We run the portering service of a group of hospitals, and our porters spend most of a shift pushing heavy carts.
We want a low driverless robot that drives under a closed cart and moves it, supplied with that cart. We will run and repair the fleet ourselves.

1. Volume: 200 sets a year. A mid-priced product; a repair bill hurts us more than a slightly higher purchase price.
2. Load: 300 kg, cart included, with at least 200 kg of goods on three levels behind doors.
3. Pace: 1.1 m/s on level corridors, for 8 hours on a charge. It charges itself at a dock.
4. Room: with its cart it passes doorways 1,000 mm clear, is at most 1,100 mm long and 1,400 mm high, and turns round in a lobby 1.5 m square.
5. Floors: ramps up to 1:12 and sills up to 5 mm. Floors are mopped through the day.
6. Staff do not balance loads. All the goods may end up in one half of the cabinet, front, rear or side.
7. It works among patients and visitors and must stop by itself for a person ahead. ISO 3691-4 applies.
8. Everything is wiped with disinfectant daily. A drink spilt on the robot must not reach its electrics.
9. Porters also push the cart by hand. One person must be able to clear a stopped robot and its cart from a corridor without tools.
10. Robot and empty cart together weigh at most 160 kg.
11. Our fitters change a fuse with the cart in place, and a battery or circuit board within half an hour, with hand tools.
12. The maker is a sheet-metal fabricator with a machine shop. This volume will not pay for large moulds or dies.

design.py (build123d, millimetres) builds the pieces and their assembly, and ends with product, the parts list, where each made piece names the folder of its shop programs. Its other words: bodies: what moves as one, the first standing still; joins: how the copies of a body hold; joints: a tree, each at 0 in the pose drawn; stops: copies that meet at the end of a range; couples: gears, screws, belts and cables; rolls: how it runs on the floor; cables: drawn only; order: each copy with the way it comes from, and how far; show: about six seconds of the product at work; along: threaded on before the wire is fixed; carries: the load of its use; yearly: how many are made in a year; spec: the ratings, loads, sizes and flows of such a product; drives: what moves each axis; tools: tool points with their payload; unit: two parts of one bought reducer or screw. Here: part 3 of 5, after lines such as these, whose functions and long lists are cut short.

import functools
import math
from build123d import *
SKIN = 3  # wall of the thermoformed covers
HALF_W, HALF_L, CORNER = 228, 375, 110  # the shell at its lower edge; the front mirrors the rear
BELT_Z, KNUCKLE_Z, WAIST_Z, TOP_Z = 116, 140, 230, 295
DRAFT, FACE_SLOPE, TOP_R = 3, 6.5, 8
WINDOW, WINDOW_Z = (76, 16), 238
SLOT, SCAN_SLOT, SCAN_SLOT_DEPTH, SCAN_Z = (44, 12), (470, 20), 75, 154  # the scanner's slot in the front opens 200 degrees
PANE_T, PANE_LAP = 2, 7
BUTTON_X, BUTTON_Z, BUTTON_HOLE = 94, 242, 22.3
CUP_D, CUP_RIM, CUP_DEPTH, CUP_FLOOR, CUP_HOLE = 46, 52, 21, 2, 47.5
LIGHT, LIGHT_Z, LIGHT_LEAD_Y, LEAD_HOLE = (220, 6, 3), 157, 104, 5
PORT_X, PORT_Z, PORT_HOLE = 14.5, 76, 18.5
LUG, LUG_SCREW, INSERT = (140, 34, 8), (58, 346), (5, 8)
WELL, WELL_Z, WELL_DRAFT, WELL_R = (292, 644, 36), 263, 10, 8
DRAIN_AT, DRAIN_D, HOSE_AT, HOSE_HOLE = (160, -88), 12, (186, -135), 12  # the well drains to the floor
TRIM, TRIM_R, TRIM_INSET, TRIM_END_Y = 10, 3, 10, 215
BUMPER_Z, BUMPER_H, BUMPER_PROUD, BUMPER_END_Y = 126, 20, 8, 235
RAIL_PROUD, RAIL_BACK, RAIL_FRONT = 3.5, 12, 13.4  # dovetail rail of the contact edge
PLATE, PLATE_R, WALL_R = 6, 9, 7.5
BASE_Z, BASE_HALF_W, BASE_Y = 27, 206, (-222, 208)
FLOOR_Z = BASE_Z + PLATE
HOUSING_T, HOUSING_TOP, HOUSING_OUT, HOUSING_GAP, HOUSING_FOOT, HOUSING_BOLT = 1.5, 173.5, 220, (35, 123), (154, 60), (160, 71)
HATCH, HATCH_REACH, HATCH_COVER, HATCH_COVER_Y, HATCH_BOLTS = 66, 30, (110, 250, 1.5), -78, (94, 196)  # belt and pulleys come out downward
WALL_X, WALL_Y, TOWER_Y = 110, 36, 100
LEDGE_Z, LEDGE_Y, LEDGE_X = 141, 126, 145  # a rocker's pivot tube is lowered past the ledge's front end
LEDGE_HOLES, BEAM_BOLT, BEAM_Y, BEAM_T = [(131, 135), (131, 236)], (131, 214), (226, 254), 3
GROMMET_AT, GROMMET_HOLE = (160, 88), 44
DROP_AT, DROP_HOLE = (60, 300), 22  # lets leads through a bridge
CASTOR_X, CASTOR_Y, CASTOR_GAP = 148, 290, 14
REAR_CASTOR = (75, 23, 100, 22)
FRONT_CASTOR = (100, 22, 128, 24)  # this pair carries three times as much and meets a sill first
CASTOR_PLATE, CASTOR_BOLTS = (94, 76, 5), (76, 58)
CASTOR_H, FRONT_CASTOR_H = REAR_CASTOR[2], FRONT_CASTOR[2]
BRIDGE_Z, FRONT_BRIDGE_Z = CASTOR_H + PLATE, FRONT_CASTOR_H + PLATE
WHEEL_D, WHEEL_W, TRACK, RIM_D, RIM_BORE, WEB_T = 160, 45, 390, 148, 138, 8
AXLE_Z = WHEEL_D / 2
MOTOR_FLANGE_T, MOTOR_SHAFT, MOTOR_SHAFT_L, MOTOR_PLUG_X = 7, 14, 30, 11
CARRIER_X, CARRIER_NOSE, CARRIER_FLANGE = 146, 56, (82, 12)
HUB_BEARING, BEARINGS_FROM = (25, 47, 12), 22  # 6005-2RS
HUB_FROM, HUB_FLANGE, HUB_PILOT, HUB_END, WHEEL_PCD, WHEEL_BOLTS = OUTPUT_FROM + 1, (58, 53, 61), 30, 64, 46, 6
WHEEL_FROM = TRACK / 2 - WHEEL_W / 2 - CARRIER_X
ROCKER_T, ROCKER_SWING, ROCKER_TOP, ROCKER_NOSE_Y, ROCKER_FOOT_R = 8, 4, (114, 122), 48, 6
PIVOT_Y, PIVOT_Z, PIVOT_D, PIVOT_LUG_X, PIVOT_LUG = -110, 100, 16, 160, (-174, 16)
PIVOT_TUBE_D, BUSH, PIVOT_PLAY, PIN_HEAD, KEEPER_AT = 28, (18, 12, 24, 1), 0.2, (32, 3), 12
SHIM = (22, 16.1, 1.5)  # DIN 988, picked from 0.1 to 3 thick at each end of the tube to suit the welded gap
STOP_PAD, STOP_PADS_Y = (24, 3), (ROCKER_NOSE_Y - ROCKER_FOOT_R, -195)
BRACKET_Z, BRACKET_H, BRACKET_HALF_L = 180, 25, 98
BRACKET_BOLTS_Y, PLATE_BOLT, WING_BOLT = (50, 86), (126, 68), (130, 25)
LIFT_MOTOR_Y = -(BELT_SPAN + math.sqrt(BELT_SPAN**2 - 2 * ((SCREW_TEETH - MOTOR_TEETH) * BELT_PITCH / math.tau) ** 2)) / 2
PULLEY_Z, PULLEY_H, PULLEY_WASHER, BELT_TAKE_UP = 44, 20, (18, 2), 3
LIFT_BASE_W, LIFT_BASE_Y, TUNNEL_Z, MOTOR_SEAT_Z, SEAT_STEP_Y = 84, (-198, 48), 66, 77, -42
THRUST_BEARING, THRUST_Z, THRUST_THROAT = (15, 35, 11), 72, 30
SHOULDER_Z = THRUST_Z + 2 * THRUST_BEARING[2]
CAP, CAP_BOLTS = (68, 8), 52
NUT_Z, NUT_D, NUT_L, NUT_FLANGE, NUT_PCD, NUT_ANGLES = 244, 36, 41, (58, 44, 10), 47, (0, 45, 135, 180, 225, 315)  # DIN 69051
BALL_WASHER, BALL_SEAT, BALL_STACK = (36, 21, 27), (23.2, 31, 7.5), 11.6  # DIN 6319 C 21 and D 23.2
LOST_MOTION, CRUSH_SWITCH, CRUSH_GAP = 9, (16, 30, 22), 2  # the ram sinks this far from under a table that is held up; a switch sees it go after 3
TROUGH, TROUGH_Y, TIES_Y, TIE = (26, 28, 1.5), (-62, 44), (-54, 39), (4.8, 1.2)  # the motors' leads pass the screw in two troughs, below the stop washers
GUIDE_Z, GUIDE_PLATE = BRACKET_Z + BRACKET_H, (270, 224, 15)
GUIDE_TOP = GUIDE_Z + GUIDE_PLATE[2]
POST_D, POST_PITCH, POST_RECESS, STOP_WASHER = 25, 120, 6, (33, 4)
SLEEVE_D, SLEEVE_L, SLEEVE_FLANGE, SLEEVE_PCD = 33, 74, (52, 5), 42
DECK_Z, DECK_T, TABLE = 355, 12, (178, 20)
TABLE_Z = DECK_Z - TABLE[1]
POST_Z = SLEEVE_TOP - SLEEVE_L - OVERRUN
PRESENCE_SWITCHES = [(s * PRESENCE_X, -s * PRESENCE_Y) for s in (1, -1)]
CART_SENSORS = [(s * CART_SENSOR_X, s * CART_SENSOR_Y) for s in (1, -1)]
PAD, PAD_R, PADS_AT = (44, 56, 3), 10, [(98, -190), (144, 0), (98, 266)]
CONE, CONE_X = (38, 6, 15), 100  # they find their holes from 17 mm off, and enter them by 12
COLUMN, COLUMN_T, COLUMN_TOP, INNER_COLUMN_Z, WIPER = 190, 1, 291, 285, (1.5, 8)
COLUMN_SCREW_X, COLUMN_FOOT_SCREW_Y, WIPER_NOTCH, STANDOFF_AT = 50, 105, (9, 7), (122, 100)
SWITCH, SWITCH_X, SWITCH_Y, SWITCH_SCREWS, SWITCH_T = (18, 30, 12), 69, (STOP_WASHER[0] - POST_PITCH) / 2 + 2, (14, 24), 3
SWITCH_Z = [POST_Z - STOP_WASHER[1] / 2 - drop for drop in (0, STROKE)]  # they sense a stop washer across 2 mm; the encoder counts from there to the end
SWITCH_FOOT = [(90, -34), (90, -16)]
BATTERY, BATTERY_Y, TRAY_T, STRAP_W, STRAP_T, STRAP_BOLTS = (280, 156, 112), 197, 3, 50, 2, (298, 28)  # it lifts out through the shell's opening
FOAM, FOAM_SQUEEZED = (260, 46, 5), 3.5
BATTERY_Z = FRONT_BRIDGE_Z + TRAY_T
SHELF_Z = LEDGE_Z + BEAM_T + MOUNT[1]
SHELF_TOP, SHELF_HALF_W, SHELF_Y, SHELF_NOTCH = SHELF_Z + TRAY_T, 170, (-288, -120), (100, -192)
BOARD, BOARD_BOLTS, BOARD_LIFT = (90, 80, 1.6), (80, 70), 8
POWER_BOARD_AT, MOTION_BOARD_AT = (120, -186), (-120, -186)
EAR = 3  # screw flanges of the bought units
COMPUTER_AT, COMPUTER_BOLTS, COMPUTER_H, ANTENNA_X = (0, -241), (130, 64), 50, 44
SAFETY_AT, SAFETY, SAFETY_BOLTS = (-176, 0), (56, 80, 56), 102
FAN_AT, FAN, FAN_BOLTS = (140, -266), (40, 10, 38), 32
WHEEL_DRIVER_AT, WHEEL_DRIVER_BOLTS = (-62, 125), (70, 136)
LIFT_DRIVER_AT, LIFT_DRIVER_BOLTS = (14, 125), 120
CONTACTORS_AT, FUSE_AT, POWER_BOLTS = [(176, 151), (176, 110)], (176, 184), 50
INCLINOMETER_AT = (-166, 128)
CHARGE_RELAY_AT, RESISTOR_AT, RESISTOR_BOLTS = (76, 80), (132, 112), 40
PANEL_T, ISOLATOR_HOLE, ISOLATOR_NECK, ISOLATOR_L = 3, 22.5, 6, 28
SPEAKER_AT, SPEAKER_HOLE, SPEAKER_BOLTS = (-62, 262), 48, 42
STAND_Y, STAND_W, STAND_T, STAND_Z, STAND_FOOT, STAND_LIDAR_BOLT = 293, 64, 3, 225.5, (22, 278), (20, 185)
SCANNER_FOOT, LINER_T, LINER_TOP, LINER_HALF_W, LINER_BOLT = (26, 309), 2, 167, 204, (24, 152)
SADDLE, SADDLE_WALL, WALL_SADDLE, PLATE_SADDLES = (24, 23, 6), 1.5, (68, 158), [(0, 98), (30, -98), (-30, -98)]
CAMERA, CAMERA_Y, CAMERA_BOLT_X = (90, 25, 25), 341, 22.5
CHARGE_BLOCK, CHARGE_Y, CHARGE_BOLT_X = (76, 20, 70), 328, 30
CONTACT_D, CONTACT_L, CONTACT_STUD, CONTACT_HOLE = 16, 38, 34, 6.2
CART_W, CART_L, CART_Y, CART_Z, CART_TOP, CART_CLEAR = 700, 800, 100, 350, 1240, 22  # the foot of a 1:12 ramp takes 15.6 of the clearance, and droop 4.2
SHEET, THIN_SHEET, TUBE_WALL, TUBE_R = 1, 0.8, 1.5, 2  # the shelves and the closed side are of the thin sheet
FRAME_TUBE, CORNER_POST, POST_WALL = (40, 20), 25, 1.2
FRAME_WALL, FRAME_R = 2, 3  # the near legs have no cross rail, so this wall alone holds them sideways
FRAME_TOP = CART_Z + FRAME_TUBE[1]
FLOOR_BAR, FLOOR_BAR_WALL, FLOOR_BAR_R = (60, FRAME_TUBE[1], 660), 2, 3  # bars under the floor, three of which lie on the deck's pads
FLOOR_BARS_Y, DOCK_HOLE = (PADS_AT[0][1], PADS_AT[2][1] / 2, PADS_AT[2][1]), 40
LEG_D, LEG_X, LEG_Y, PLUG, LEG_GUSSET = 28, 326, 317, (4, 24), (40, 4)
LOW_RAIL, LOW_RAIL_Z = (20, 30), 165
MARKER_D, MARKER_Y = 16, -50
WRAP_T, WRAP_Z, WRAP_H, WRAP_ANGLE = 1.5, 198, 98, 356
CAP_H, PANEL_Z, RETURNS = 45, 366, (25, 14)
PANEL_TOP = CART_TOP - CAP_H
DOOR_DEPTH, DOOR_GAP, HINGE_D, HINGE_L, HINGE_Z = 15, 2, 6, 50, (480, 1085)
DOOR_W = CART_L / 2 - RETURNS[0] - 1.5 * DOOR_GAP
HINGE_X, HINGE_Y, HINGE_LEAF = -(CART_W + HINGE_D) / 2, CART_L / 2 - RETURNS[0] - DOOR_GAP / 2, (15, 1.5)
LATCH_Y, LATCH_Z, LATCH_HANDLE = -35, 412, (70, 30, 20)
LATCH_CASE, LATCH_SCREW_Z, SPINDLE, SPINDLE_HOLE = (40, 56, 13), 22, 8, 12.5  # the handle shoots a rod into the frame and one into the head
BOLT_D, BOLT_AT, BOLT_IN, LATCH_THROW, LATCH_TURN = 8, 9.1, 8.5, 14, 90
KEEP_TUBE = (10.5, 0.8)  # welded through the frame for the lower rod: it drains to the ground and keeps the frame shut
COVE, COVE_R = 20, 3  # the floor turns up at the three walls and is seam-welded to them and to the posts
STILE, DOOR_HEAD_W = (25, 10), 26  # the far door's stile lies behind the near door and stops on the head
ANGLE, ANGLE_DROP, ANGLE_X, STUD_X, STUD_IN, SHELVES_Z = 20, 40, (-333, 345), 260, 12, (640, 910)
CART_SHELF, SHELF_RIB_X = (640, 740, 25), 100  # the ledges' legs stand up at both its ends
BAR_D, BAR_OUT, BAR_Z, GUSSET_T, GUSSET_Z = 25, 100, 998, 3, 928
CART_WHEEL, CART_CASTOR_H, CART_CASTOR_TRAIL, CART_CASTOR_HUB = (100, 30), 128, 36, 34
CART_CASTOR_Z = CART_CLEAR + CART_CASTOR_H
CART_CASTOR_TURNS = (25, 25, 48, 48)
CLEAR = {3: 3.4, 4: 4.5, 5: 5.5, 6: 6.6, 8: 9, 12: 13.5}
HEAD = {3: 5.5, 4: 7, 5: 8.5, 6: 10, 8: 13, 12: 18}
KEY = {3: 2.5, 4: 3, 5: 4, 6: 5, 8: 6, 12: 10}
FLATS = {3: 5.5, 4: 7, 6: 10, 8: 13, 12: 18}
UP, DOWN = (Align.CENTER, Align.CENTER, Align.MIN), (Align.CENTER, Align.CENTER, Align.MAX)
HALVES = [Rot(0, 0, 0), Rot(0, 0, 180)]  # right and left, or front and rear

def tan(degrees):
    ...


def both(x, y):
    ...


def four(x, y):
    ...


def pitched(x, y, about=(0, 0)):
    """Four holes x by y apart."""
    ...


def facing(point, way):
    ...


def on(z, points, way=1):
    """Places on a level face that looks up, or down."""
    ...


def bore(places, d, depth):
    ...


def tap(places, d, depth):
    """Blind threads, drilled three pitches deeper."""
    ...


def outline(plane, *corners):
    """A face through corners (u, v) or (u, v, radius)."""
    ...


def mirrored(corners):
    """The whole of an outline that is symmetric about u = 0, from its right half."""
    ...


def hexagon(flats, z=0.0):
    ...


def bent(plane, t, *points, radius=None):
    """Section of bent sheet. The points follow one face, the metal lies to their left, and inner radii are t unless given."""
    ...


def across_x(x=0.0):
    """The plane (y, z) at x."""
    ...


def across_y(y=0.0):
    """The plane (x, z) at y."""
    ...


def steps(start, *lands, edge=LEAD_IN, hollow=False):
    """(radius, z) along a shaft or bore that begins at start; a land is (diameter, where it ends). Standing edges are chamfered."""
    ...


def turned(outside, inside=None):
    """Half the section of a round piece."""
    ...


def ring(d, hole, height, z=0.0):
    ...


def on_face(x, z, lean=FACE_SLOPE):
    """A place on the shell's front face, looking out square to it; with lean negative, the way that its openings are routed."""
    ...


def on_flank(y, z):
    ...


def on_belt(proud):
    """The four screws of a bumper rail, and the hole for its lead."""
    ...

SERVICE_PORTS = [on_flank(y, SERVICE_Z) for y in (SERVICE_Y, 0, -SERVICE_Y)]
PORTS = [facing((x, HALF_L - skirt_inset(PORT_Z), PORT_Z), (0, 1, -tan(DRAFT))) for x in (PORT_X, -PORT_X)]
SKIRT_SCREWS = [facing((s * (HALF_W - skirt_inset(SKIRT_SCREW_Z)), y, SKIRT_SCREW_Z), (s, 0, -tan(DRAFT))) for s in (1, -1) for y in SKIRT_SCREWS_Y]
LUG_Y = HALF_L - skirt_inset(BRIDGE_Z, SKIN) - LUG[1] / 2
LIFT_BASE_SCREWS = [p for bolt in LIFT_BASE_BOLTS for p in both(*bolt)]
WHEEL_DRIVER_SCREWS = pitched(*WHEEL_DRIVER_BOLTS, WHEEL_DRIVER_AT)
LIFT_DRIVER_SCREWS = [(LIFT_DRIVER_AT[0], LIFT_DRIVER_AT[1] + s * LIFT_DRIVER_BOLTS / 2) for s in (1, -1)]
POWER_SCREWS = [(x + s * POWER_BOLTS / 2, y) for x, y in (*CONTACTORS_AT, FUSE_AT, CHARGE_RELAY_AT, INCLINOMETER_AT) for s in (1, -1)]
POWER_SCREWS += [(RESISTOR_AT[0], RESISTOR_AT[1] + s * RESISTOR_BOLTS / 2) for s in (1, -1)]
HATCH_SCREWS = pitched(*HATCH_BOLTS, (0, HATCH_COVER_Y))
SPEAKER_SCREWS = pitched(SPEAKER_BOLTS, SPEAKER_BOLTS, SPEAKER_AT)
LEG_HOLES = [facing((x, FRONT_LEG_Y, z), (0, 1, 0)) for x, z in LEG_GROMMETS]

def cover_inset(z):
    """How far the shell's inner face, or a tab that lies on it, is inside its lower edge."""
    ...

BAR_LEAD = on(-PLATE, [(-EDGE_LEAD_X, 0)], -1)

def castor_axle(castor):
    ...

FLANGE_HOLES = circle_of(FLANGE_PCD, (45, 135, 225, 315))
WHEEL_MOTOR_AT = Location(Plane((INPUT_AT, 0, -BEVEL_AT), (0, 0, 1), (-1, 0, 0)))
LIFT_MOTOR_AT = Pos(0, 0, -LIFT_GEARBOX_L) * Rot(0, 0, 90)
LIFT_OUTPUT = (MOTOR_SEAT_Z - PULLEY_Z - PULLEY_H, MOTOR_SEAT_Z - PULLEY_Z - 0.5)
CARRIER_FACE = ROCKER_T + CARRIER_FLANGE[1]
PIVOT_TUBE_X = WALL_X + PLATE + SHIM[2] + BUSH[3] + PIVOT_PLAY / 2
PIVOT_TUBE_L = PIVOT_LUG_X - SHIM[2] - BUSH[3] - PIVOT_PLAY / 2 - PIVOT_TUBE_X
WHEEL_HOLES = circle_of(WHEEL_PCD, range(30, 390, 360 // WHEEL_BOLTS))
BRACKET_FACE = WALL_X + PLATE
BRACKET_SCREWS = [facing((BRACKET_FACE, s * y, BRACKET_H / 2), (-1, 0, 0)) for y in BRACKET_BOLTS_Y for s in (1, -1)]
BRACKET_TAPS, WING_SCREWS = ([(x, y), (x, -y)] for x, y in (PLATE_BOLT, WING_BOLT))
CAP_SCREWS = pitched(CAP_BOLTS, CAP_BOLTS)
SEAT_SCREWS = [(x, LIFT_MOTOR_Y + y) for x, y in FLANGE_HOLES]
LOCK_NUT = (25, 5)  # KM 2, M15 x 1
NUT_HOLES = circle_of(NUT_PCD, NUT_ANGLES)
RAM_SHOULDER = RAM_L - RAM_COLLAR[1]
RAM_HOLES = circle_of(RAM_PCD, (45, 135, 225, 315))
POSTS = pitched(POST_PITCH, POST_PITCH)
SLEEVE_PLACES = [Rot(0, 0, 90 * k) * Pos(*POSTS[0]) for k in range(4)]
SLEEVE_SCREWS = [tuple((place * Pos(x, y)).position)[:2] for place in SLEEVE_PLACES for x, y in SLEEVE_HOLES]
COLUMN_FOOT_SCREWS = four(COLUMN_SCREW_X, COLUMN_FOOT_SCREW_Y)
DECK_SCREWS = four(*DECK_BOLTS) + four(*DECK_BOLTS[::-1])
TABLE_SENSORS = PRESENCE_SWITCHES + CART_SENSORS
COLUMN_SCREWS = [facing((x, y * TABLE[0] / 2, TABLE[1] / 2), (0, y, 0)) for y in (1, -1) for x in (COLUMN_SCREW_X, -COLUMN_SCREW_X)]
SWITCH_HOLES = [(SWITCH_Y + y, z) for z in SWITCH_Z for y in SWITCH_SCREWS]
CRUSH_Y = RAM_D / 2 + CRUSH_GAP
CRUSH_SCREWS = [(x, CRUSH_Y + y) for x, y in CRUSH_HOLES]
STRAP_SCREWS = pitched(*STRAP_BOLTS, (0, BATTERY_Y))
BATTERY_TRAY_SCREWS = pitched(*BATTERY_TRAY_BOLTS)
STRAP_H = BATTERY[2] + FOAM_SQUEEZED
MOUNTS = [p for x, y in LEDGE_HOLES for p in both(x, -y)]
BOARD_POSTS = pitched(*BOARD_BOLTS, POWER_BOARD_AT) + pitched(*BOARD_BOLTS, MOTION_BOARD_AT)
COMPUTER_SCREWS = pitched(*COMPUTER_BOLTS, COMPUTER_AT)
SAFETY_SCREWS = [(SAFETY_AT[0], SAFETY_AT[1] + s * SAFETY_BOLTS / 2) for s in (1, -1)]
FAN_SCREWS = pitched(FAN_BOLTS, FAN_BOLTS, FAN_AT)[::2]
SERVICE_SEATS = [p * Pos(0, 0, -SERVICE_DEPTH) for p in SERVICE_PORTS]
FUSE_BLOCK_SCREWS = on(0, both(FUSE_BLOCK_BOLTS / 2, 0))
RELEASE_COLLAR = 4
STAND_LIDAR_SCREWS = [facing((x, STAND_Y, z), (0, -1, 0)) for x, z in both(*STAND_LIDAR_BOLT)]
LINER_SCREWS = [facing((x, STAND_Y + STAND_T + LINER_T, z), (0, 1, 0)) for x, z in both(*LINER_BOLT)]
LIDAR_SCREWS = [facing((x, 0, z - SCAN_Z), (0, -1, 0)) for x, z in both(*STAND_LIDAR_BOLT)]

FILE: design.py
def make_rear_lidar():
    with BuildPart() as lidar:
        with Locations((0, 32, -12)):
            Box(56, 64, 54, align=UP)
        fillet(lidar.edges().filter_by(Axis.Y), 4)
        with BuildSketch(across_y(64)):
            SlotOverall(SLOT[0] - 4, SLOT[1] - 2)
        extrude(amount=1, mode=Mode.SUBTRACT)
        bore(LIDAR_SCREWS, 4, 9)
    return lidar.part


def make_camera():
    width, depth, height = CAMERA
    with BuildPart() as camera:
        with BuildSketch(Plane.XZ):
            with Locations((0, height / 2)):
                RectangleRounded(width, height, height / 2 - 2)
        extrude(amount=depth / 2, both=True)
        bore([facing((x, depth / 2, height / 2), (0, 1, 0)) for x in (-29, -11, 21, 32)], 8, 1)
        bore(on(0, both(CAMERA_BOLT_X, 0), -1), 3, 6)
    return camera.part


def make_sonar():
    with BuildPart() as sonar:
        revolve(turned(steps(-26, (10, -18), (18, 0), (21, 2))), Axis.Z)
    return sonar.part


CONTACT_SEATS = [facing((x, CHARGE_BLOCK[1] / 2, PORT_Z - FRONT_CASTOR_H), (0, 1, 0)) for x in (PORT_X, -PORT_X)]


def make_charge_block():
    """z = 0 is its top, under the front bridge."""
    with BuildPart() as block:
        Box(*CHARGE_BLOCK, align=DOWN)
        tap(on(0, both(CHARGE_BOLT_X, 0)), 5, 14)
        bore(CONTACT_SEATS, CONTACT_HOLE, CHARGE_BLOCK[1])
    return block.part


CONTACT_OUTSIDE = steps(-CONTACT_STUD, (6, 0), (CONTACT_D, CONTACT_L), edge=0.6)
CONTACT_THREAD = (6, -CONTACT_STUD, 2 - CHARGE_BLOCK[1])


def make_charge_contact():
    with BuildPart() as contact:
        revolve(turned(CONTACT_OUTSIDE), Axis.Z)
    return contact.part


# Panel buttons, 22 mm: z = 0 is the panel's face

STOP_TRAVEL = 5


def make_stop_body():
    with BuildPart() as body:
        revolve(turned(steps(-13, (22, 0), (29.5, 11))), Axis.Z)
        bore(on(11, [(0, 0)]), 18.2, 2 * STOP_TRAVEL + 1)
    return body.part


def make_stop_head():
    with BuildPart() as head:
        revolve(outline(Plane.XZ, (0, 6), (9, 6), (9, 20), (15, 20, 1.5), (15, 39, 9.5), (0, 39)), Axis.Z)
    return head.part


def make_stop_contacts():
    with BuildPart() as block:
        with Locations((0, 0, -13)):
            Box(29.5, 29.5, 6, align=DOWN)
            with GridLocations(0, 9.8, 1, 3):
                Box(38, 9.5, 34, align=DOWN)
    return block.part


def make_start_button():
    with BuildPart() as button:
        revolve(turned(steps(-30, (20, -16), (22, 0), (25, 2.2), (17, 3), edge=0.3)), Axis.Z)
        revolve(ring(19.4, 17, 0.5, 1.7), Axis.Z, mode=Mode.SUBTRACT)
    return button.part


# Fasteners: the face that bears on the work is z = 0


def shank(d, length):
    return [(0, -length), (0.4 * d, -length), (d / 2, 0.1 * d - length)]


@functools.cache
def screw(standard, d, length):
    """ISO 4762 socket cap, ISO 7380 button head or ISO 10642 countersunk."""
    head, top, key = {
        4762: ([(d / 2, 0), (HEAD[d] / 2, 0), (HEAD[d] / 2, 0.9 * d), (HEAD[d] / 2 - 0.1 * d, d)], d, KEY[d]),
        7380: ([(d / 2, 0), (0.95 * d, 0), (0.95 * d, 0.55 * d, 0.45 * d)], 0.55 * d, 0.625 * d),
        10642: ([(d / 2, -0.62 * d), (1.12 * d, 0)], 0, 0.625 * d),
    }[standard]
    with BuildPart() as piece:
        revolve(outline(Plane.XZ, *shank(d, length), *head, (0, top)), Axis.Z)
        extrude(hexagon(key, top - 0.4 * d), amount=d, mode=Mode.SUBTRACT)
    return piece.part


@functools.cache
def nut(d, flats, height):
    with BuildPart() as piece:
        extrude(hexagon(flats), amount=height)
        bore(on(height, [(0, 0)]), d, height)
    return piece.part


def nyloc(d, height, collar):
    with BuildPart() as piece:
        add(nut(d, FLATS[d], height))
        revolve(ring(FLATS[d] - 0.6, d, collar, height), Axis.Z)
    return piece.part


def washer(d, hole, t):
    with BuildPart() as piece:
        revolve(ring(d, hole, t), Axis.Z)
    return piece.part


def standoff(d, flats, length):
    """Hexagon pillar with a stud below and a thread above."""
    with BuildPart() as piece:
        extrude(hexagon(flats), amount=length)
        Cylinder(d / 2, 2 * d, align=DOWN)
        bore(on(length, [(0, 0)]), d, min(length - 2, 10))
    return piece.part


def make_clinch_stud():
    with BuildPart() as stud:
        Cylinder(2, 10, align=UP)
    return stud.part

# Cart. Its pieces are placed about the middle of its plan.

INNER_X, INNER_Y = CART_W / 2 - SHEET, CART_L / 2 - SHEET
FRAME_X, FRAME_Y = INNER_X - 0.5, INNER_Y - 0.5
POST_FACE_Y = INNER_Y - CORNER_POST
CART_FLOOR_Z = FRAME_TOP + FRAME_TUBE[1]
DOOR_BACK_X = CART_W / 2 - DOOR_DEPTH
DOOR_Z = (FRAME_TOP + DOOR_GAP, PANEL_TOP - DOOR_GAP)
FRAME_KEEP = facing((LATCH_Y - BOLT_AT, CART_W / 2 - BOLT_IN - FRAME_X + FRAME_TUBE[0] / 2, FRAME_TUBE[1] / 2), (0, 0, 1))


def box_tube(width, height, length, wall=TUBE_WALL, r=TUBE_R):
    """Along x, centred."""
    with BuildPart() as tube:
        with BuildSketch(Plane.YZ):
            RectangleRounded(width, height, r)
            RectangleRounded(width - 2 * wall, height - 2 * wall, r - wall, mode=Mode.SUBTRACT)
        extrude(amount=length / 2, both=True)
    return tube.part


def round_tube(d, length):
    with BuildPart() as tube:
        revolve(ring(d, d - 2 * TUBE_WALL, length), Axis.Z)
    return tube.part


def mitred_tube(half_length):
    w = FRAME_TUBE[0]
    with BuildPart() as tube:
        add(box_tube(*FRAME_TUBE, 2 * half_length + 2, FRAME_WALL, FRAME_R))
        extrude(outline(Plane.XY, *mirrored([(half_length - w - 1, -w / 2 - 1), (half_length + 1, w / 2 + 1)])), amount=w, both=True, mode=Mode.INTERSECT)
    return tube.part


def make_frame_end():
    return mitred_tube(FRAME_X)


def make_frame_side():
    """On the doors' side its hole takes the keep tube; on the other, under the floor, it vents and drains the frame."""
    with BuildPart() as tube:
        add(mitred_tube(FRAME_Y))
        bore([FRAME_KEEP], KEEP_TUBE[0], FRAME_TUBE[1])
    return tube.part


def make_keep_tube():
    d, wall = KEEP_TUBE
    with BuildPart() as tube:
        revolve(ring(d, d - 2 * wall, FRAME_TUBE[1]), Axis.Z)
    return tube.part


def make_floor_bar():
    return box_tube(*FLOOR_BAR, FLOOR_BAR_WALL, FLOOR_BAR_R)


def make_docking_bar():
    with BuildPart() as bar:
        add(make_floor_bar())
        bore(on(-FRAME_TUBE[1] / 2, both(CONE_X, 0), -1), DOCK_HOLE, FRAME_TUBE[1])
    return bar.part


LEG_L = CART_Z - CART_CASTOR_Z - PLUG[0]
MARKER_L = CART_Z - LOW_RAIL_Z - LOW_RAIL[1]
CORNER_POST_L = CART_TOP - 3 * SHEET - FRAME_TOP


def make_leg():
    return round_tube(LEG_D, LEG_L)


def make_leg_gusset():
    """Between a leg and the frame's side, with blunt toes and a corner cut away for the leg's weld."""
    side, toe = LEG_GUSSET
    with BuildPart() as gusset:
        extrude(outline(Plane.XY, (0, -toe), (0, -side), (toe, -side), (side, -toe), (side, 0), (toe, 0)), amount=GUSSET_T)
    return gusset.part


PLUG_OUTSIDE = steps(0, (LEG_D, PLUG[0]), (LEG_D - 2 * TUBE_WALL - 0.3, PLUG[1]))
PLUG_INSIDE = steps(0, (12, PLUG[1]), edge=0)  # M12 for the castor's stem


def make_leg_plug():
    with BuildPart() as plug:
        revolve(turned(PLUG_OUTSIDE, PLUG_INSIDE), Axis.Z)
    return plug.part


COPE = math.sqrt(LEG_D**2 - LOW_RAIL[0] ** 2) / 2 + 1.2  # a rail's cheeks end this far short of the leg's axis


def coped_rail(half_span):
    with BuildPart() as rail:
        add(box_tube(*LOW_RAIL, 2 * (half_span - COPE)))
        bore(on(LOW_RAIL[1], both(half_span, 0)), LEG_D, 2 * LOW_RAIL[1])
    return rail.part


def make_side_rail():
    return coped_rail(LEG_Y)


def make_cross_rail():
    return coped_rail(LEG_X)


def make_marker_post():
    return round_tube(MARKER_D, MARKER_L)


def wrap(d):
    with BuildPart() as sleeve:
        revolve(ring(d + 2 * WRAP_T, d, WRAP_H), Axis.Z, WRAP_ANGLE)
    return sleeve.part


def make_leg_sleeve():
    return wrap(LEG_D)


def make_marker_sleeve():
    return wrap(MARKER_D)


def make_corner_post():
    return box_tube(CORNER_POST, CORNER_POST, CORNER_POST_L, POST_WALL)


def make_end_panel():
    x = CART_W / 2
    with BuildPart() as panel:
        extrude(bent(Plane.XY, SHEET, (-x, RETURNS[0]), (-x, 0), (x, 0), (x, RETURNS[1])), amount=(PANEL_TOP - PANEL_Z) / 2, both=True)
    return panel.part


def make_side_panel():
    with BuildPart() as panel:
        Box(PANEL_TOP - PANEL_Z, CART_L - 2 * RETURNS[1] - 0.6, THIN_SHEET, align=UP)
    return panel.part


CORNER_RELIEF = 2.5 * SHEET


def closed_pan(length, width, depth, t=SHEET):
    """A sheet below z = 0 with four edges folded down."""
    x, y = length / 2, width / 2
    with BuildPart() as piece:
        extrude(bent(across_y(), t, (x, -depth), (x, 0), (-x, 0), (-x, -depth)), amount=y - CORNER_RELIEF, both=True)
        extrude(bent(across_x(), t, (y, -depth), (y, 0), (-y, 0), (-y, -depth)), amount=x - CORNER_RELIEF, both=True)
    return piece.part


def make_cart_floor():
    """A tray, notched round the posts, that is wiped out over its sill at the doors. z = 0 is its face."""
    post_x, sill_z = INNER_X - CORNER_POST, -FRAME_TUBE[1] - SHEET
    with BuildPart() as floor:
        extrude(bent(across_y(), SHEET, (0, 0), (-DOOR_BACK_X, 0), (-DOOR_BACK_X, sill_z)), amount=POST_FACE_Y, both=True)
        extrude(bent(across_y(), SHEET, (0, -SHEET), (INNER_X, -SHEET), (INNER_X, COVE), radius=COVE_R), amount=POST_FACE_Y, both=True)
        extrude(bent(across_x(), SHEET, (-INNER_Y, COVE), (-INNER_Y, -SHEET), (INNER_Y, -SHEET), (INNER_Y, COVE), radius=COVE_R), amount=post_x, both=True)
    return floor.part


STUDS = four(STUD_X, POST_FACE_Y - STUD_IN)


def make_cart_cap():
    with BuildPart() as cap:
        add(closed_pan(CART_W, CART_L, CAP_H))
        bore(on(0, STUDS), 4, SHEET)
    return cap.part


def ledge(length, drop=ANGLE, width=ANGLE):
    with BuildPart() as angle:
        extrude(bent(across_x(), TUBE_WALL, (width, 0), (0, 0), (0, -drop)), amount=length / 2, both=True)
    return angle.part


def make_ledge():
    return ledge(ANGLE_X[1] - ANGLE_X[0], ANGLE_DROP)


LEDGE_MID = sum(ANGLE_X) / 2


def make_cap_ledge():
    with BuildPart() as angle:
        add(ledge(2 * INNER_X - 8))
        bore(on(0, both(STUD_X, STUD_IN)), CLEAR[5], TUBE_WALL)
    return angle.part


def make_cart_shelf():
    return closed_pan(*CART_SHELF, THIN_SHEET)


def make_shelf_rib():
    return ledge(CART_SHELF[1] - 2 * CORNER_RELIEF)


DOOR_MID_Y, DOOR_MID_Z = (DOOR_W + DOOR_GAP) / 2, sum(DOOR_Z) / 2


DOOR_H, LATCH_IN_DOOR = DOOR_Z[1] - DOOR_Z[0], (-DOOR_MID_Y - LATCH_Y, LATCH_Z - DOOR_MID_Z)
ROD_GUIDES = [facing((LATCH_IN_DOOR[0] - s * BOLT_AT, s * DOOR_H / 2, -BOLT_IN), (0, s, 0)) for s in (1, -1)]
STILE_Z = (CART_FLOOR_Z + 4, DOOR_Z[1] - 3)
DOOR_HEAD_X = STILE[1] + 1 + TUBE_WALL - DOOR_BACK_X


def make_far_door():
    """Its face is z = 0, its y is up, and its x points to the near end."""
    return closed_pan(DOOR_W, DOOR_H, DOOR_DEPTH)


def make_near_door():
    """Its top and bottom flanges guide the lock's rods."""
    x, y = LATCH_IN_DOOR
    with BuildPart() as leaf:
        add(make_far_door())
        bore(on(0, [(x, y)]), SPINDLE_HOLE, SHEET)
        bore(on(0, [(x, y + s * LATCH_SCREW_Z) for s in (1, -1)]), CLEAR[4], SHEET)
        bore(ROD_GUIDES, BOLT_D + 0.5, SHEET)
    return leaf.part


def make_door_stile():
    return box_tube(*STILE, STILE_Z[1] - STILE_Z[0], POST_WALL)


def make_door_head():
    """Takes the upper rod; its leg is the doors' stop."""
    with BuildPart() as angle:
        add(ledge(2 * POST_FACE_Y, width=DOOR_HEAD_W))
        bore(on(0, [(LATCH_Y + BOLT_AT, DOOR_HEAD_X + CART_W / 2 - BOLT_IN)]), BOLT_D + 1, TUBE_WALL)
    return angle.part


BAR_HALF_L = CART_W / 2 - 2 * SHEET - GUSSET_T


def make_push_bar():
    return round_tube(BAR_D, 2 * BAR_HALF_L)


def make_gusset():
    r = BAR_D / 2 + 2
    toe = Vector(0, GUSSET_Z - BAR_Z) - Vector(BAR_OUT, 0)
    touch = Vector(BAR_OUT, 0) + (toe.normalized() * r).rotate(Axis.Z, math.degrees(math.acos(r / toe.length)))
    with BuildPart() as gusset:
        with BuildSketch():
            with BuildLine():
                Polyline(touch, (0, GUSSET_Z - BAR_Z), (0, r), (BAR_OUT, r))
                ThreePointArc((BAR_OUT, r), (BAR_OUT + r, 0), touch)
            make_face()
        extrude(amount=GUSSET_T)
    return gusset.part


def hinge_leaf(side, knuckles):
    """Three-knuckle hinge about z; the leaf lies toward side along y, with its back at +x."""
    r = HINGE_D / 2
    with BuildPart() as leaf:
        with Locations((r, side * (r + 0.3 + HINGE_LEAF[0]) / 2, 0)):
            Box(HINGE_LEAF[1], HINGE_LEAF[0] - r - 0.3, HINGE_L, align=(Align.MAX, Align.CENTER, Align.CENTER))
        for z, length in knuckles:
            with Locations((0, 0, z)):
                Cylinder(r, length)
            with Locations((r, side * r, z)):
                Box(HINGE_LEAF[1], 2 * r, length, align=(Align.MAX, Align.CENTER, Align.CENTER))
        Cylinder(r / 2 + 0.03 * (side > 0), HINGE_L, mode=Mode.SUBTRACT if side > 0 else Mode.ADD)
    return leaf.part


def make_fixed_hinge_leaf():
    return hinge_leaf(-1, [(s * 0.35 * HINGE_L, 0.3 * HINGE_L) for s in (1, -1)])


def make_door_hinge_leaf():
    return hinge_leaf(1, [(0, 0.4 * HINGE_L - 0.2)])


# The lock's pieces have z = 0 on the door's face and y up, and are drawn locked

LATCH_SCREWS, LATCH_BACK = [(0, LATCH_SCREW_Z), (0, -LATCH_SCREW_Z)], -SHEET - LATCH_CASE[2]
RODS = [facing((-s * BOLT_AT, 0, -BOLT_IN), (0, s, 0)) for s in (1, -1)]


def make_latch_plate():
    width, height, depth = LATCH_CASE
    with BuildPart() as case:
        with BuildSketch(Plane.XY.offset(-SHEET)):
            RectangleRounded(width, height, 3)
        extrude(amount=-depth)
        bore([p * Pos(0, 0, height) for p in RODS], BOLT_D + 0.1, 2 * height)
        revolve(turned(steps(LATCH_BACK + 0.95, (10.1, -4.05), (12.1, -1.95), (10.1, 0), edge=0)), Axis.Z, mode=Mode.SUBTRACT)
        bore(on(-SHEET, LATCH_SCREWS), 4, 9)
    return case.part


def make_latch_pinion():
    with BuildPart() as pinion:
        revolve(turned(steps(LATCH_BACK + 1, (10, -4), (12, -2), (10, 0.3), edge=0)), Axis.Z)
        with Locations((0, 0, 0.3)):
            Box(SPINDLE, SPINDLE, 11, align=UP)
        bore(on(11.3, [(0, 0)]), 4, 10)
    return pinion.part


def latch_rod(door_edge):
    """Along z from the pinion; drawn back, it ends flush with the door's edge."""
    with BuildPart() as rod:
        revolve(turned(steps(-6, (BOLT_D, abs(door_edge - LATCH_Z) + LATCH_THROW), edge=1)), Axis.Z)
    return rod.part


def make_latch_bolt():
    return latch_rod(DOOR_Z[1])


def make_lower_bolt():
    return latch_rod(DOOR_Z[0])


def make_latch_handle():
    length, rose, height = LATCH_HANDLE
    with BuildPart() as handle:
        revolve(turned(steps(0.3, (rose, 4), (16, height))), Axis.Z)
        with BuildSketch(Plane.XY.offset(height)):
            SlotOverall(length, 14)
        extrude(amount=-7)
        with Locations((0, 0, 0.3)):
            Box(SPINDLE + 0.05, SPINDLE + 0.05, 11, align=UP, mode=Mode.SUBTRACT)
        bore(on(height, [(0, 0)]), 8, 4.7)
        bore(on(height, [(0, 0)]), CLEAR[4], height)
    return handle.part


CART_AXLE = (CART_CASTOR_TRAIL, 0, CART_WHEEL[0] / 2 - CART_CASTOR_H)


def make_cart_castor_head():
    with BuildPart() as head:
        revolve(turned(steps(-11.2, (18, -9.2), (12, 22), edge=0.8)), Axis.Z)
        revolve(turned([(22, -6), (22, 0, 5)]), Axis.Z)  # domed cover of the ball race
    return head.part


def cart_fork(pedal):
    """A pressed horn, whose cheeks blend into one round back."""
    top, t, hub = -6.2, 2.8, CART_CASTOR_HUB
    (x, _, z), back = CART_AXLE, hub / 2 + t
    with BuildPart() as fork:
        with BuildSketch():
            SlotCenterPoint((x, 0), (0, 0), 2 * back)
            SlotCenterPoint((x, 0), (0, 0), hub, mode=Mode.SUBTRACT)
        extrude(amount=-CART_CASTOR_H)
        cheek = outline(across_y(), (-back - 1, top), (24, top, 4), (x + 16, z - 11, 11), (x - 14, z - 11, 11), (-back - 1, top - 40))
        extrude(cheek, amount=hub, both=True, mode=Mode.INTERSECT)
        revolve(ring(46, 12.2, t, top - t), Axis.Z)
        with Locations((4, 0, top)):
            Box(30, hub, t, align=DOWN)
        bore(on(0, [(0, 0)]), 12.2, 10)
        with Locations(facing(CART_AXLE, (0, 1, 0))):
            Cylinder(7, hub + 2 * t + 7)
            Cylinder(7, hub, mode=Mode.SUBTRACT)
            Cylinder(4, hub)
        if pedal:
            extrude(bent(across_y(), 2.5, (14, -24), (50, -24), (74, -40), (82, -52), (90, -52)), amount=hub / 2, both=True)
    return fork.part


def make_cart_castor_fork():
    return cart_fork(False)


def make_brake_castor_fork():
    return cart_fork(True)


def make_cart_castor_wheel():
    r, w, hub = CART_WHEEL[0] / 2, CART_WHEEL[1] / 2, CART_CASTOR_HUB / 2 - 0.2
    half = [(4.1, hub), (11, hub), (13, 9), (r - 15, 9), (r - 13, w), (r, w, 9)]
    with BuildPart() as wheel:
        revolve(outline(Plane.XZ, *half, *[(u, -v, *rest) for u, v, *rest in half[::-1]]), Axis.Z)
    return wheel.part


# Where the copies stand


def at_z(z):
    return Pos(0, 0, z)


def each(frames, places):
    return [frame * place for frame in frames for place in places]


HOME, FRONT, REAR = [Pos()], HALVES[:1], HALVES[1:]
CUPS = each(HALVES, [on_face(BUTTON_X, BUTTON_Z)])
START_BUTTON = each(REAR, [on_face(-BUTTON_X, BUTTON_Z)])
FRONT_CASTORS, CASTORS = on(FRONT_CASTOR_H, both(CASTOR_X, CASTOR_Y)), on(CASTOR_H, both(CASTOR_X, -CASTOR_Y))


def outward(x, y, z):
    """A place on the right and one on the left that look out, with their x aft."""
    return [Location(Plane((s * x, y, z), (0, -1, 0), (s, 0, 0))) for s in (1, -1)]


def abreast(x, t):
    """A plate on the right and one on the left, each x from the middle."""
    return [Pos(x, 0), Pos(-x - t, 0)]


def wall_saddle(x, end, way):
    return Location(Plane((x, end * WALL_SADDLE[0], WALL_SADDLE[1]), (0, 0, 1), (way, 0, 0)))


def on_shell(screw):
    way = screw.z_axis.direction
    return Location(Plane(screw.position, Vector(0, 0, 1).cross(way), way + Vector(0, 0, tan(DRAFT))))


BUMPER_BARS = each(HALVES, [on_shell(facing((0, HALF_L - cover_inset(BUMPER_Z), BUMPER_Z), (0, 1, 0)))])
AXLES = outward(CARRIER_X, 0, AXLE_Z)
WHEEL_MOTORS = [axle * WHEEL_MOTOR_AT * turn for axle, turn in zip(AXLES, HALVES[::-1])]  # both point aft, past the pivot, with their plugs up
PIVOT_TUBES, PIVOT_PINS = outward(PIVOT_TUBE_X, PIVOT_Y, PIVOT_Z), outward(PIVOT_LUG_X + PLATE, PIVOT_Y, PIVOT_Z)
LIFT_GEARBOX = [Pos(0, LIFT_MOTOR_Y, MOTOR_SEAT_Z) * Rot(0, 180, 0)]
LIFT_MOTOR = each(LIFT_GEARBOX, [LIFT_MOTOR_AT])
PULLEY_SHAFTS = [Pos(), Pos(0, LIFT_MOTOR_Y) * Rot(0, 0, -90)]  # of the screw, and of the gearbox
FUSES, ISOLATOR, RELEASE = [SERVICE_SEATS[0] * at_z(-PANEL_T)], [SERVICE_SEATS[1] * at_z(-PANEL_T)], SERVICE_SEATS[2:]
TROUGHS = on(SHOULDER_Z + CAP[1], both(CAP_BOLTS / 2, 0))
CONTACTS = each([Pos(0, CHARGE_Y, FRONT_CASTOR_H)], CONTACT_SEATS)
DECK_TOP, BOARD_Z = DECK_Z + DECK_T, SHELF_TOP + BOARD_LIFT

CART = [Pos(0, CART_Y)]
CART_ENDS = each(CART, HALVES[::-1])  # near, far
LEGS = each(CART, [Pos(x, y) for x, y in four(LEG_X, -LEG_Y)])
CART_CASTORS = [leg * at_z(CART_CASTOR_Z) * Rot(0, 0, turn) for leg, turn in zip(LEGS, CART_CASTOR_TURNS)]
PANEL_MID_Z = (PANEL_Z + PANEL_TOP) / 2


def leftward(x, y, z):
    """A place that looks to the left, with its y up."""
    return Location(Plane((x, CART_Y + y, z), (0, -1, 0), (-1, 0, 0)))


LATCH = [leftward(-CART_W / 2, LATCH_Y, LATCH_Z)]

AT = {
    # Covers
    "Shell": HOME,
    "Skirt": HALVES,
    "Skirt lug": each(HALVES, [Pos(0, LUG_Y, BRIDGE_Z)]),
    "Lug insert": each(REAR, on(BRIDGE_Z, both(*LUG_SCREW), -1)),
    "Lug screw": each(REAR, on(CASTOR_H, both(*LUG_SCREW), -1)),
    "Lug standoff": on(FRONT_CASTOR_H, both(*LUG_SCREW), -1),
    "Front lug screw": on(BRIDGE_Z, both(*LUG_SCREW), -1),
    "Skirt screw": each(HALVES, SKIRT_SCREWS),
    "Top tray": HOME,
    "Tray standoff": on(GUIDE_TOP, four(*STANDOFF_AT)),
    "Tray washer": on(WELL_Z, four(*STANDOFF_AT)),
    "Tray screw": on(WELL_Z + 0.8, four(*STANDOFF_AT)),
    "Drain": on(WELL_Z, [DRAIN_AT]),
    "Drain nut": on(WELL_Z - SKIN, [DRAIN_AT], -1),
    "Service bezel": SERVICE_PORTS,
    "Nose trim": each(HALVES, [at_z(TOP_Z + TRIM / 2)]),
    "Bumper rail": each(HALVES, [at_z(BUMPER_Z)]),
    "Rail screw": each(HALVES, on_belt(RAIL_PROUD)[0]),
    "Contact edge": each(HALVES, [at_z(BUMPER_Z)]),
    "Camera pane": each(HALVES, [on_face(0, WINDOW_Z) * at_z(-SKIN - PANE_T)]),
    "Lidar pane": each(REAR, [on_face(0, SCAN_Z) * at_z(-SKIN - PANE_T)]),
    "Light strip": each(HALVES, [on_flank(0, LIGHT_Z)]),
    "Stop cup": CUPS,
    **dict.fromkeys(("Stop body", "Stop head", "Stop contacts"), each(CUPS, [at_z(-CUP_DEPTH)])),
    "Stop nut": each(CUPS, on(-CUP_DEPTH - CUP_FLOOR, [(0, 0)], -1)),
    "Start button": START_BUTTON,
    "Button nut": each(START_BUTTON, on(-SKIN, [(0, 0)], -1)),
    "Sonar": each(REAR, PORTS),
    "Sonar nut": each(each(REAR, PORTS), on(-SKIN, [(0, 0)], -1)),
    # Chassis
    "Base plate": [at_z(BASE_Z)],
    "Front bridge": each(FRONT, [at_z(FRONT_CASTOR_H)]),
    "Cover lug": [on_shell(screw) for screw in on_belt(-cover_inset(BUMPER_Z))[0]],
    "Rear bridge": each(REAR, [at_z(CASTOR_H)]),
    "Bumper bar": BUMPER_BARS,
    "Lead bush": each(BUMPER_BARS, BAR_LEAD),
    "Wheel housing": HALVES,
    "Housing screw": on(FLOOR_Z + HOUSING_T, four(*HOUSING_BOLT)),
    "Cover beam": each(REAR, [at_z(LEDGE_Z)]),
    "Beam screw": each(REAR, on(LEDGE_Z + BEAM_T, both(*BEAM_BOLT))),
    "Motor wall": each(REAR, [Pos(WALL_X, 0)]),
    "Right motor wall": each(REAR, [Pos(-WALL_X, 0)]),
    "Cable wall": abreast(WALL_X, PLATE),
    "Pivot lug": abreast(PIVOT_LUG_X, PLATE),
    "Wall grommet": outward(WALL_X, *GROMMET_AT),
    "Bridge grommet": LEG_HOLES + each(REAR, on(CASTOR_H, [DROP_AT])),
    "Hatch cover": [Pos(0, HATCH_COVER_Y, BASE_Z - HATCH_COVER[2])],
    "Hatch screw": on(BASE_Z - HATCH_COVER[2], HATCH_SCREWS, -1),
    "Castor plate": CASTORS,
    "Castor fork": CASTORS,
    "Castor wheels": each(CASTORS, [facing(castor_axle(REAR_CASTOR), (1, 0, 0))]),
    "Castor screw": each(CASTORS, on(-CASTOR_PLATE[2], pitched(*CASTOR_BOLTS), -1)),
    **dict.fromkeys(("Front castor plate", "Front castor fork"), FRONT_CASTORS),
    "Front castor wheels": each(FRONT_CASTORS, [facing(castor_axle(FRONT_CASTOR), (1, 0, 0))]),
    "Front castor screw": each(FRONT_CASTORS, on(-CASTOR_PLATE[2], pitched(*CASTOR_BOLTS), -1)),
    # Wheel drives and rockers, right then left
    **dict.fromkeys(("Wheel carrier", "Wheel gearbox", "Wheel gearbox output", "Hub"), AXLES),
    **dict.fromkeys(("Wheel motor", "Wheel motor shaft", "Wheel gearbox input"), WHEEL_MOTORS),
    **dict.fromkeys(("Hub bearing outer", "Hub bearing inner"), each(AXLES, [at_z(BEARINGS_FROM), at_z(BEARINGS_FROM + HUB_BEARING[2])])),
    **dict.fromkeys(("Rim", "Tyre"), each(AXLES, [at_z(WHEEL_FROM)])),
    "Wheel motor screw": each(WHEEL_MOTORS, on(-MOTOR_FLANGE_T, FLANGE_HOLES, -1)),
    "Wheel gearbox screw": each(AXLES, on(CARRIER_FACE, FLANGE_HOLES)),
    "Hub cap": each(AXLES, [at_z(HUB_END)]),
    **dict.fromkeys(("Bore circlip", "Hub circlip"), each(AXLES, on(BEARINGS_FROM, [(0, 0)], -1))),
    "Wheel screw": each(AXLES, on(HUB_FLANGE[2] + WEB_T, WHEEL_HOLES)),
    "Rocker": abreast(CARRIER_X, ROCKER_T),
    "Castor pad": CASTORS,
    "Pivot tube": PIVOT_TUBES,
    "Pivot bush": each(PIVOT_TUBES, [at_z(PIVOT_TUBE_L), *on(0, [(0, 0)], -1)]),
    "Pivot shim": each(PIVOT_TUBES, [at_z(PIVOT_LUG_X - SHIM[2] - PIVOT_TUBE_X), at_z(WALL_X + PLATE - PIVOT_TUBE_X)]),
    "Pivot pin": PIVOT_PINS,
    "Keeper screw": each(PIVOT_PINS, on(PIN_HEAD[1], [(KEEPER_AT, 0)])),
    "Stop pad": on(FLOOR_Z, [(side * (CARRIER_X + ROCKER_T / 2), y) for side in (1, -1) for y in STOP_PADS_Y]),
    # Lift
    "Lift base": [at_z(FLOOR_Z)],
    "Lift base screw": on(BASE_Z, LIFT_BASE_SCREWS, -1),
    **dict.fromkeys(("Thrust bearing outer", "Thrust bearing inner"), [at_z(THRUST_Z), at_z(THRUST_Z + THRUST_BEARING[2])]),
    "Bearing cap": [at_z(SHOULDER_Z)],
    "Cable trough": TROUGHS,
    "Cable tie": each(TROUGHS, [Pos(0, y) for y in TIES_Y]),
    "Cap screw": on(SHOULDER_Z + CAP[1] + TROUGH[2], CAP_SCREWS),
    "Ball screw": [at_z(SHOULDER_Z)],
    "Lock nut": [at_z(THRUST_Z - LOCK_NUT[1])],
    "Screw pulley": [PULLEY_SHAFTS[0] * at_z(PULLEY_Z)],
    "Motor pulley": [PULLEY_SHAFTS[1] * at_z(PULLEY_Z)],
    "Pulley key": each(PULLEY_SHAFTS, [at_z(MOTOR_SEAT_Z - sum(LIFT_OUTPUT) / 2)]),
    "Pulley washer": each(PULLEY_SHAFTS, on(PULLEY_Z, [(0, 0)], -1)),
    "Pulley screw": each(PULLEY_SHAFTS, on(PULLEY_Z - PULLEY_WASHER[1], [(0, 0)], -1)),
    "Belt": [at_z(PULLEY_Z + PULLEY_H / 2)],
    "Lift gearbox": LIFT_GEARBOX,
    "Lift gearbox output": [PULLEY_SHAFTS[1] * at_z(MOTOR_SEAT_Z) * Rot(180, 0, 0)],
    "Seat washer": on(TUNNEL_Z, SEAT_SCREWS, -1),
    "Seat screw": on(TUNNEL_Z - 1, SEAT_SCREWS, -1),
    **dict.fromkeys(("Lift motor", "Lift motor shaft", "Lift gearbox input"), LIFT_MOTOR),
    "Lift motor screw": each(LIFT_MOTOR, on(-MOTOR_FLANGE_T, FLANGE_HOLES, -1)),
    **dict.fromkeys(("Ball nut", "Ram"), [at_z(NUT_Z)]),
    "Nut screw": on(NUT_Z - NUT_FLANGE[2], NUT_HOLES, -1),
    **dict.fromkeys(("Ball washer", "Ball seat"), [at_z(TABLE_Z - BALL_STACK)]),
    "Guide bracket": each(HALVES, [at_z(BRACKET_Z)]),
    "Bracket screw": each(HALVES, [Pos(-PLATE, 0, BRACKET_Z) * p for p in BRACKET_SCREWS]),
    "Guide plate": [at_z(GUIDE_Z)],
    "Plate screw": on(GUIDE_TOP, four(*PLATE_BOLT)),
    "Post sleeve": each(SLEEVE_PLACES, [at_z(GUIDE_TOP)]),
    "Sleeve screw": on(GUIDE_TOP + SLEEVE_FLANGE[1], SLEEVE_SCREWS),
    "Post": on(POST_Z, POSTS),
    "Stop washer": on(POST_Z, POSTS, -1),
    "Stop screw": on(POST_Z - STOP_WASHER[1], POSTS, -1),
    "Switch bracket": [at_z(GUIDE_Z)],
    "Switch bracket screw": on(GUIDE_Z - SWITCH_T, SWITCH_FOOT, -1),
    "Limit switch": [Pos(SWITCH_X, SWITCH_Y, z) for z in SWITCH_Z],
    "Switch screw": [facing((SWITCH_X - SWITCH[0], y, z), (-1, 0, 0)) for y, z in SWITCH_HOLES],
    "Table": [at_z(TABLE_Z)],
    "Post screw": on(DECK_Z, POSTS),
    "Ram screw": on(NUT_Z + RAM_SHOULDER, RAM_HOLES),

    "Inner column": each(HALVES, [at_z(INNER_COLUMN_Z)]),
    "Column screw": [at_z(TABLE_Z) * p * at_z(COLUMN_T) for p in COLUMN_SCREWS],
    "Outer column": each(HALVES, [at_z(GUIDE_TOP)]),
    "Column wiper": each(HALVES, [at_z(COLUMN_TOP)]),
    "Column foot screw": on(GUIDE_TOP + COLUMN_T, COLUMN_FOOT_SCREWS),
    "Deck": [at_z(DECK_Z)],
    "Deck screw": on(DECK_TOP, DECK_SCREWS),
    "Deck pad": on(DECK_TOP, [p for pad in PADS_AT for p in both(*pad)]),
    "Cone": on(DECK_TOP, both(CONE_X, 0)),
    "Cone screw": on(DECK_Z, both(CONE_X, 0), -1),
    "Presence switch": on(DECK_TOP, PRESENCE_SWITCHES),
    "Cart sensor": on(DECK_TOP, CART_SENSORS),
    "Presence nut": on(TABLE_Z, TABLE_SENSORS, -1),
    "Crush switch": [Pos(0, CRUSH_Y, TABLE_Z)],
    "Crush switch screw": on(TABLE_Z - CRUSH_SWITCH[2], CRUSH_SCREWS, -1),
    # Supply, controls and sensors
    "Wheel driver": on(FLOOR_Z, [WHEEL_DRIVER_AT]),
    "Lift driver": on(FLOOR_Z, [LIFT_DRIVER_AT]),
    "Contactor": on(FLOOR_Z, CONTACTORS_AT),
    "Fuse holder": on(FLOOR_Z, [FUSE_AT]),
    "Fuse block": FUSES,
    "Fuse cap": SERVICE_SEATS[:1],
    "Fuse block screw": each(SERVICE_SEATS[:1], FUSE_BLOCK_SCREWS),
    "Inclinometer": on(FLOOR_Z, [INCLINOMETER_AT]),
    "Charge relay": on(FLOOR_Z, [CHARGE_RELAY_AT]),
    "Precharge resistor": on(FLOOR_Z, [RESISTOR_AT]),
    "Floor screw": on(FLOOR_Z + EAR, WHEEL_DRIVER_SCREWS + LIFT_DRIVER_SCREWS + POWER_SCREWS),
    "Isolator": ISOLATOR,
    "Isolator nut": each(ISOLATOR, [at_z(PANEL_T)]),
    "Isolator knob": each(ISOLATOR, [at_z(PANEL_T + ISOLATOR_NECK)]),
    "Release switch": RELEASE,
    "Release barrel": each(RELEASE, [at_z(RELEASE_COLLAR)]),
    "Release nut": each(RELEASE, on(-PANEL_T, [(0, 0)], -1)),
    **dict.fromkeys(("Switch panel", "Safety shelf"), [at_z(BRACKET_Z)]),
    "Wing screw": each(HALVES, on(BRACKET_Z - PANEL_T, WING_SCREWS, -1)),
    "Battery tray": [at_z(FRONT_BRIDGE_Z)],
    "Battery tray screw": on(BATTERY_Z, BATTERY_TRAY_SCREWS),
    **dict.fromkeys(("Battery", "Battery strap"), [Pos(0, BATTERY_Y, BATTERY_Z)]),
    "Battery pad": [Pos(0, BATTERY_Y, BATTERY_Z + STRAP_H - FOAM[2])],
    "Strap screw": on(BATTERY_Z + STRAP_T, STRAP_SCREWS),
    "Wire saddle": [
        *[wall_saddle(s * BRACKET_FACE, end, s) for end in (1, -1) for s in (1, -1)],
        *[wall_saddle(s * WALL_X, end, -s) for end, s in ((1, 1), (1, -1), (-1, 1))],
        *[Location(Plane((x, y, GUIDE_Z), (0, 1, 0), (0, 0, -1))) for x, y in PLATE_SADDLES],
    ],
    "Rubber mount": on(LEDGE_Z + BEAM_T, MOUNTS),
    "Electronics tray": [at_z(SHELF_Z)],
    "Mount screw": on(SHELF_TOP, MOUNTS),
    "Board standoff": on(SHELF_TOP, BOARD_POSTS),
    "Power board": on(BOARD_Z, [POWER_BOARD_AT]),
    "Motion board": on(BOARD_Z, [MOTION_BOARD_AT]),
    "Board screw": on(BOARD_Z + BOARD[2], BOARD_POSTS),
    "Computer": on(SHELF_TOP, [COMPUTER_AT]),
    "Antenna": on(SHELF_TOP + COMPUTER_H, both(ANTENNA_X, COMPUTER_AT[1])),
    "Safety controller": on(BRACKET_Z, [SAFETY_AT]),
    "Safety screw": on(BRACKET_Z + EAR, SAFETY_SCREWS),
    "Unit screw": on(SHELF_TOP + EAR, COMPUTER_SCREWS),
    "Fan": on(SHELF_TOP, [FAN_AT]),
    "Fan screw": on(SHELF_TOP + FAN[1], FAN_SCREWS),
    "Speaker": each(REAR, on(CASTOR_H, [SPEAKER_AT])),
    "Speaker screw": each(REAR, on(CASTOR_H - 2, SPEAKER_SCREWS, -1)),
    "Sensor stand": each(REAR, [at_z(BRIDGE_Z)]),
    "Stand screw": each(REAR, on(BRIDGE_Z + STAND_T, both(*STAND_FOOT))),
    "Scanner stand": [at_z(FRONT_BRIDGE_Z)],
    "Scanner stand screw": on(FRONT_CASTOR_H, both(*SCANNER_FOOT), -1),
    "Scan liner": HOME,
    "Liner screw": LINER_SCREWS,
    "Scanner": each(FRONT, [Pos(0, STAND_Y + STAND_T, SCAN_Z)]),
    "Rear lidar": each(REAR, [Pos(0, STAND_Y + STAND_T, SCAN_Z)]),
    "Lidar screw": each(HALVES, STAND_LIDAR_SCREWS),
    "Camera": each(HALVES, [Pos(0, CAMERA_Y, STAND_Z)]),
    "Camera screw": each(HALVES, on(STAND_Z - STAND_T, both(CAMERA_BOLT_X, CAMERA_Y), -1)),
    "Charge block": [Pos(0, CHARGE_Y, FRONT_CASTOR_H)],
    "Block screw": on(FRONT_BRIDGE_Z, both(CHARGE_BOLT_X, CHARGE_Y)),
    "Charge contact": CONTACTS,
    "Contact washer": each(CONTACTS, on(-CHARGE_BLOCK[1], [(0, 0)], -1)),
    "Contact nut": each(CONTACTS, on(-CHARGE_BLOCK[1] - 1.6, [(0, 0)], -1)),
    # Cart
    "Frame end": each(CART_ENDS, [Pos(0, FRAME_Y - FRAME_TUBE[0] / 2, CART_Z + FRAME_TUBE[1] / 2)]),
    "Frame side": each(CART_ENDS, [Rot(0, 0, 90) * Pos(0, FRAME_X - FRAME_TUBE[0] / 2, CART_Z + FRAME_TUBE[1] / 2)]),
    "Keep tube": [Pos(BOLT_IN - CART_W / 2, CART_Y + LATCH_Y - BOLT_AT, CART_Z)],
    "Floor bar": [Pos(0, y, FRAME_TOP + FRAME_TUBE[1] / 2) for y in FLOOR_BARS_Y],
    "Docking bar": [at_z(FRAME_TOP + FRAME_TUBE[1] / 2)],
    "Leg": each(LEGS, [at_z(CART_CASTOR_Z + PLUG[0])]),
    "Leg plug": each(LEGS, [at_z(CART_CASTOR_Z)]),
    "Leg gusset": [leg * HALVES[k // 2] * Pos(0, LEG_D / 2, CART_Z) * Location(across_x(-GUSSET_T / 2)) for k, leg in enumerate(LEGS)],
    "Side rail": each(CART_ENDS, [Pos(-LEG_X, 0, LOW_RAIL_Z + LOW_RAIL[1] / 2) * Rot(0, 0, 90)]),
    "Cross rail": each(CART, [Pos(0, LEG_Y, LOW_RAIL_Z + LOW_RAIL[1] / 2)]),
    "Marker post": [Pos(-LEG_X, MARKER_Y, LOW_RAIL_Z + LOW_RAIL[1])],
    "Leg sleeve": each(LEGS, [at_z(WRAP_Z) * Rot(0, 0, 90)]),
    "Marker sleeve": [Pos(-LEG_X, MARKER_Y, WRAP_Z) * Rot(0, 0, 90)],
    "Corner post": each(CART, [Pos(x, y, FRAME_TOP + CORNER_POST_L / 2) * Rot(0, 90, 0) for x, y in four(INNER_X - CORNER_POST / 2, CORNER_POST / 2 - INNER_Y)]),
    "Cart floor": each(CART, [at_z(CART_FLOOR_Z + SHEET)]),
    "End panel": each(CART, [Pos(0, -CART_L / 2, PANEL_MID_Z), Pos(0, CART_L / 2, PANEL_MID_Z) * Rot(180, 0, 0)]),
    "Side panel": each(CART, [Pos(INNER_X, 0, PANEL_MID_Z) * Rot(0, 90, 0)]),
    "Ledge": each([Pos(LEDGE_MID, 0) * end for end in CART_ENDS], [Pos(0, POST_FACE_Y, z - TUBE_WALL) * Rot(180, 0, 0) for z in SHELVES_Z]),
    "Cap ledge": each(CART_ENDS, [Pos(0, POST_FACE_Y, CART_TOP - SHEET) * Rot(0, 0, 180)]),
    "Cart shelf": each(CART, [at_z(z + CART_SHELF[2]) for z in SHELVES_Z]),
    "Shelf rib": [CART[0] * at_z(z + CART_SHELF[2] - THIN_SHEET) * half * Pos(SHELF_RIB_X, 0) * Rot(0, 0, -90) for z in SHELVES_Z for half in HALVES],
    "Cart cap": each(CART, [at_z(CART_TOP)]),
    "Cap stud": each(CART, on(CART_TOP, STUDS, -1)),
    "Cap nut": each(CART, on(CART_TOP - SHEET - TUBE_WALL, STUDS, -1)),
    "Near door": [leftward(-CART_W / 2, -DOOR_MID_Y, DOOR_MID_Z)],
    "Far door": [leftward(-CART_W / 2, DOOR_MID_Y, DOOR_MID_Z)],
    **dict.fromkeys(("Fixed hinge leaf", "Door hinge leaf"), [Pos(HINGE_X, CART_Y + end * HINGE_Y, z) * Rot(flip, 0, 0) for end, flip in ((-1, 0), (1, 180)) for z in HINGE_Z]),
    "Door stile": [leftward(STILE[1] / 2 - DOOR_BACK_X, 0, sum(STILE_Z) / 2) * Rot(0, 0, 90)],
    "Door head": each(CART, [Pos(DOOR_HEAD_X, 0, PANEL_TOP + TUBE_WALL) * Rot(0, 0, 90)]),
    **dict.fromkeys(("Latch plate", "Latch pinion", "Latch handle"), LATCH),
    "Latch bolt": each(LATCH, RODS[:1]),
    "Lower bolt": each(LATCH, RODS[1:]),
    "Latch screw": each(LATCH, on(0, LATCH_SCREWS)),
    "Handle screw": each(LATCH, on(LATCH_HANDLE[2] - 4.7, [(0, 0)])),
    "Gusset": [leftward(x, -CART_L / 2, BAR_Z) for x in (BAR_HALF_L + GUSSET_T, -BAR_HALF_L)],
    "Push bar": [leftward(BAR_HALF_L, -CART_L / 2 - BAR_OUT, BAR_Z)],
    "Cart castor head": CART_CASTORS,
    "Brake castor fork": CART_CASTORS[:2],
    "Cart castor fork": CART_CASTORS[2:],
    "Cart castor wheel": each(CART_CASTORS, [facing(CART_AXLE, (0, 1, 0))]),
}
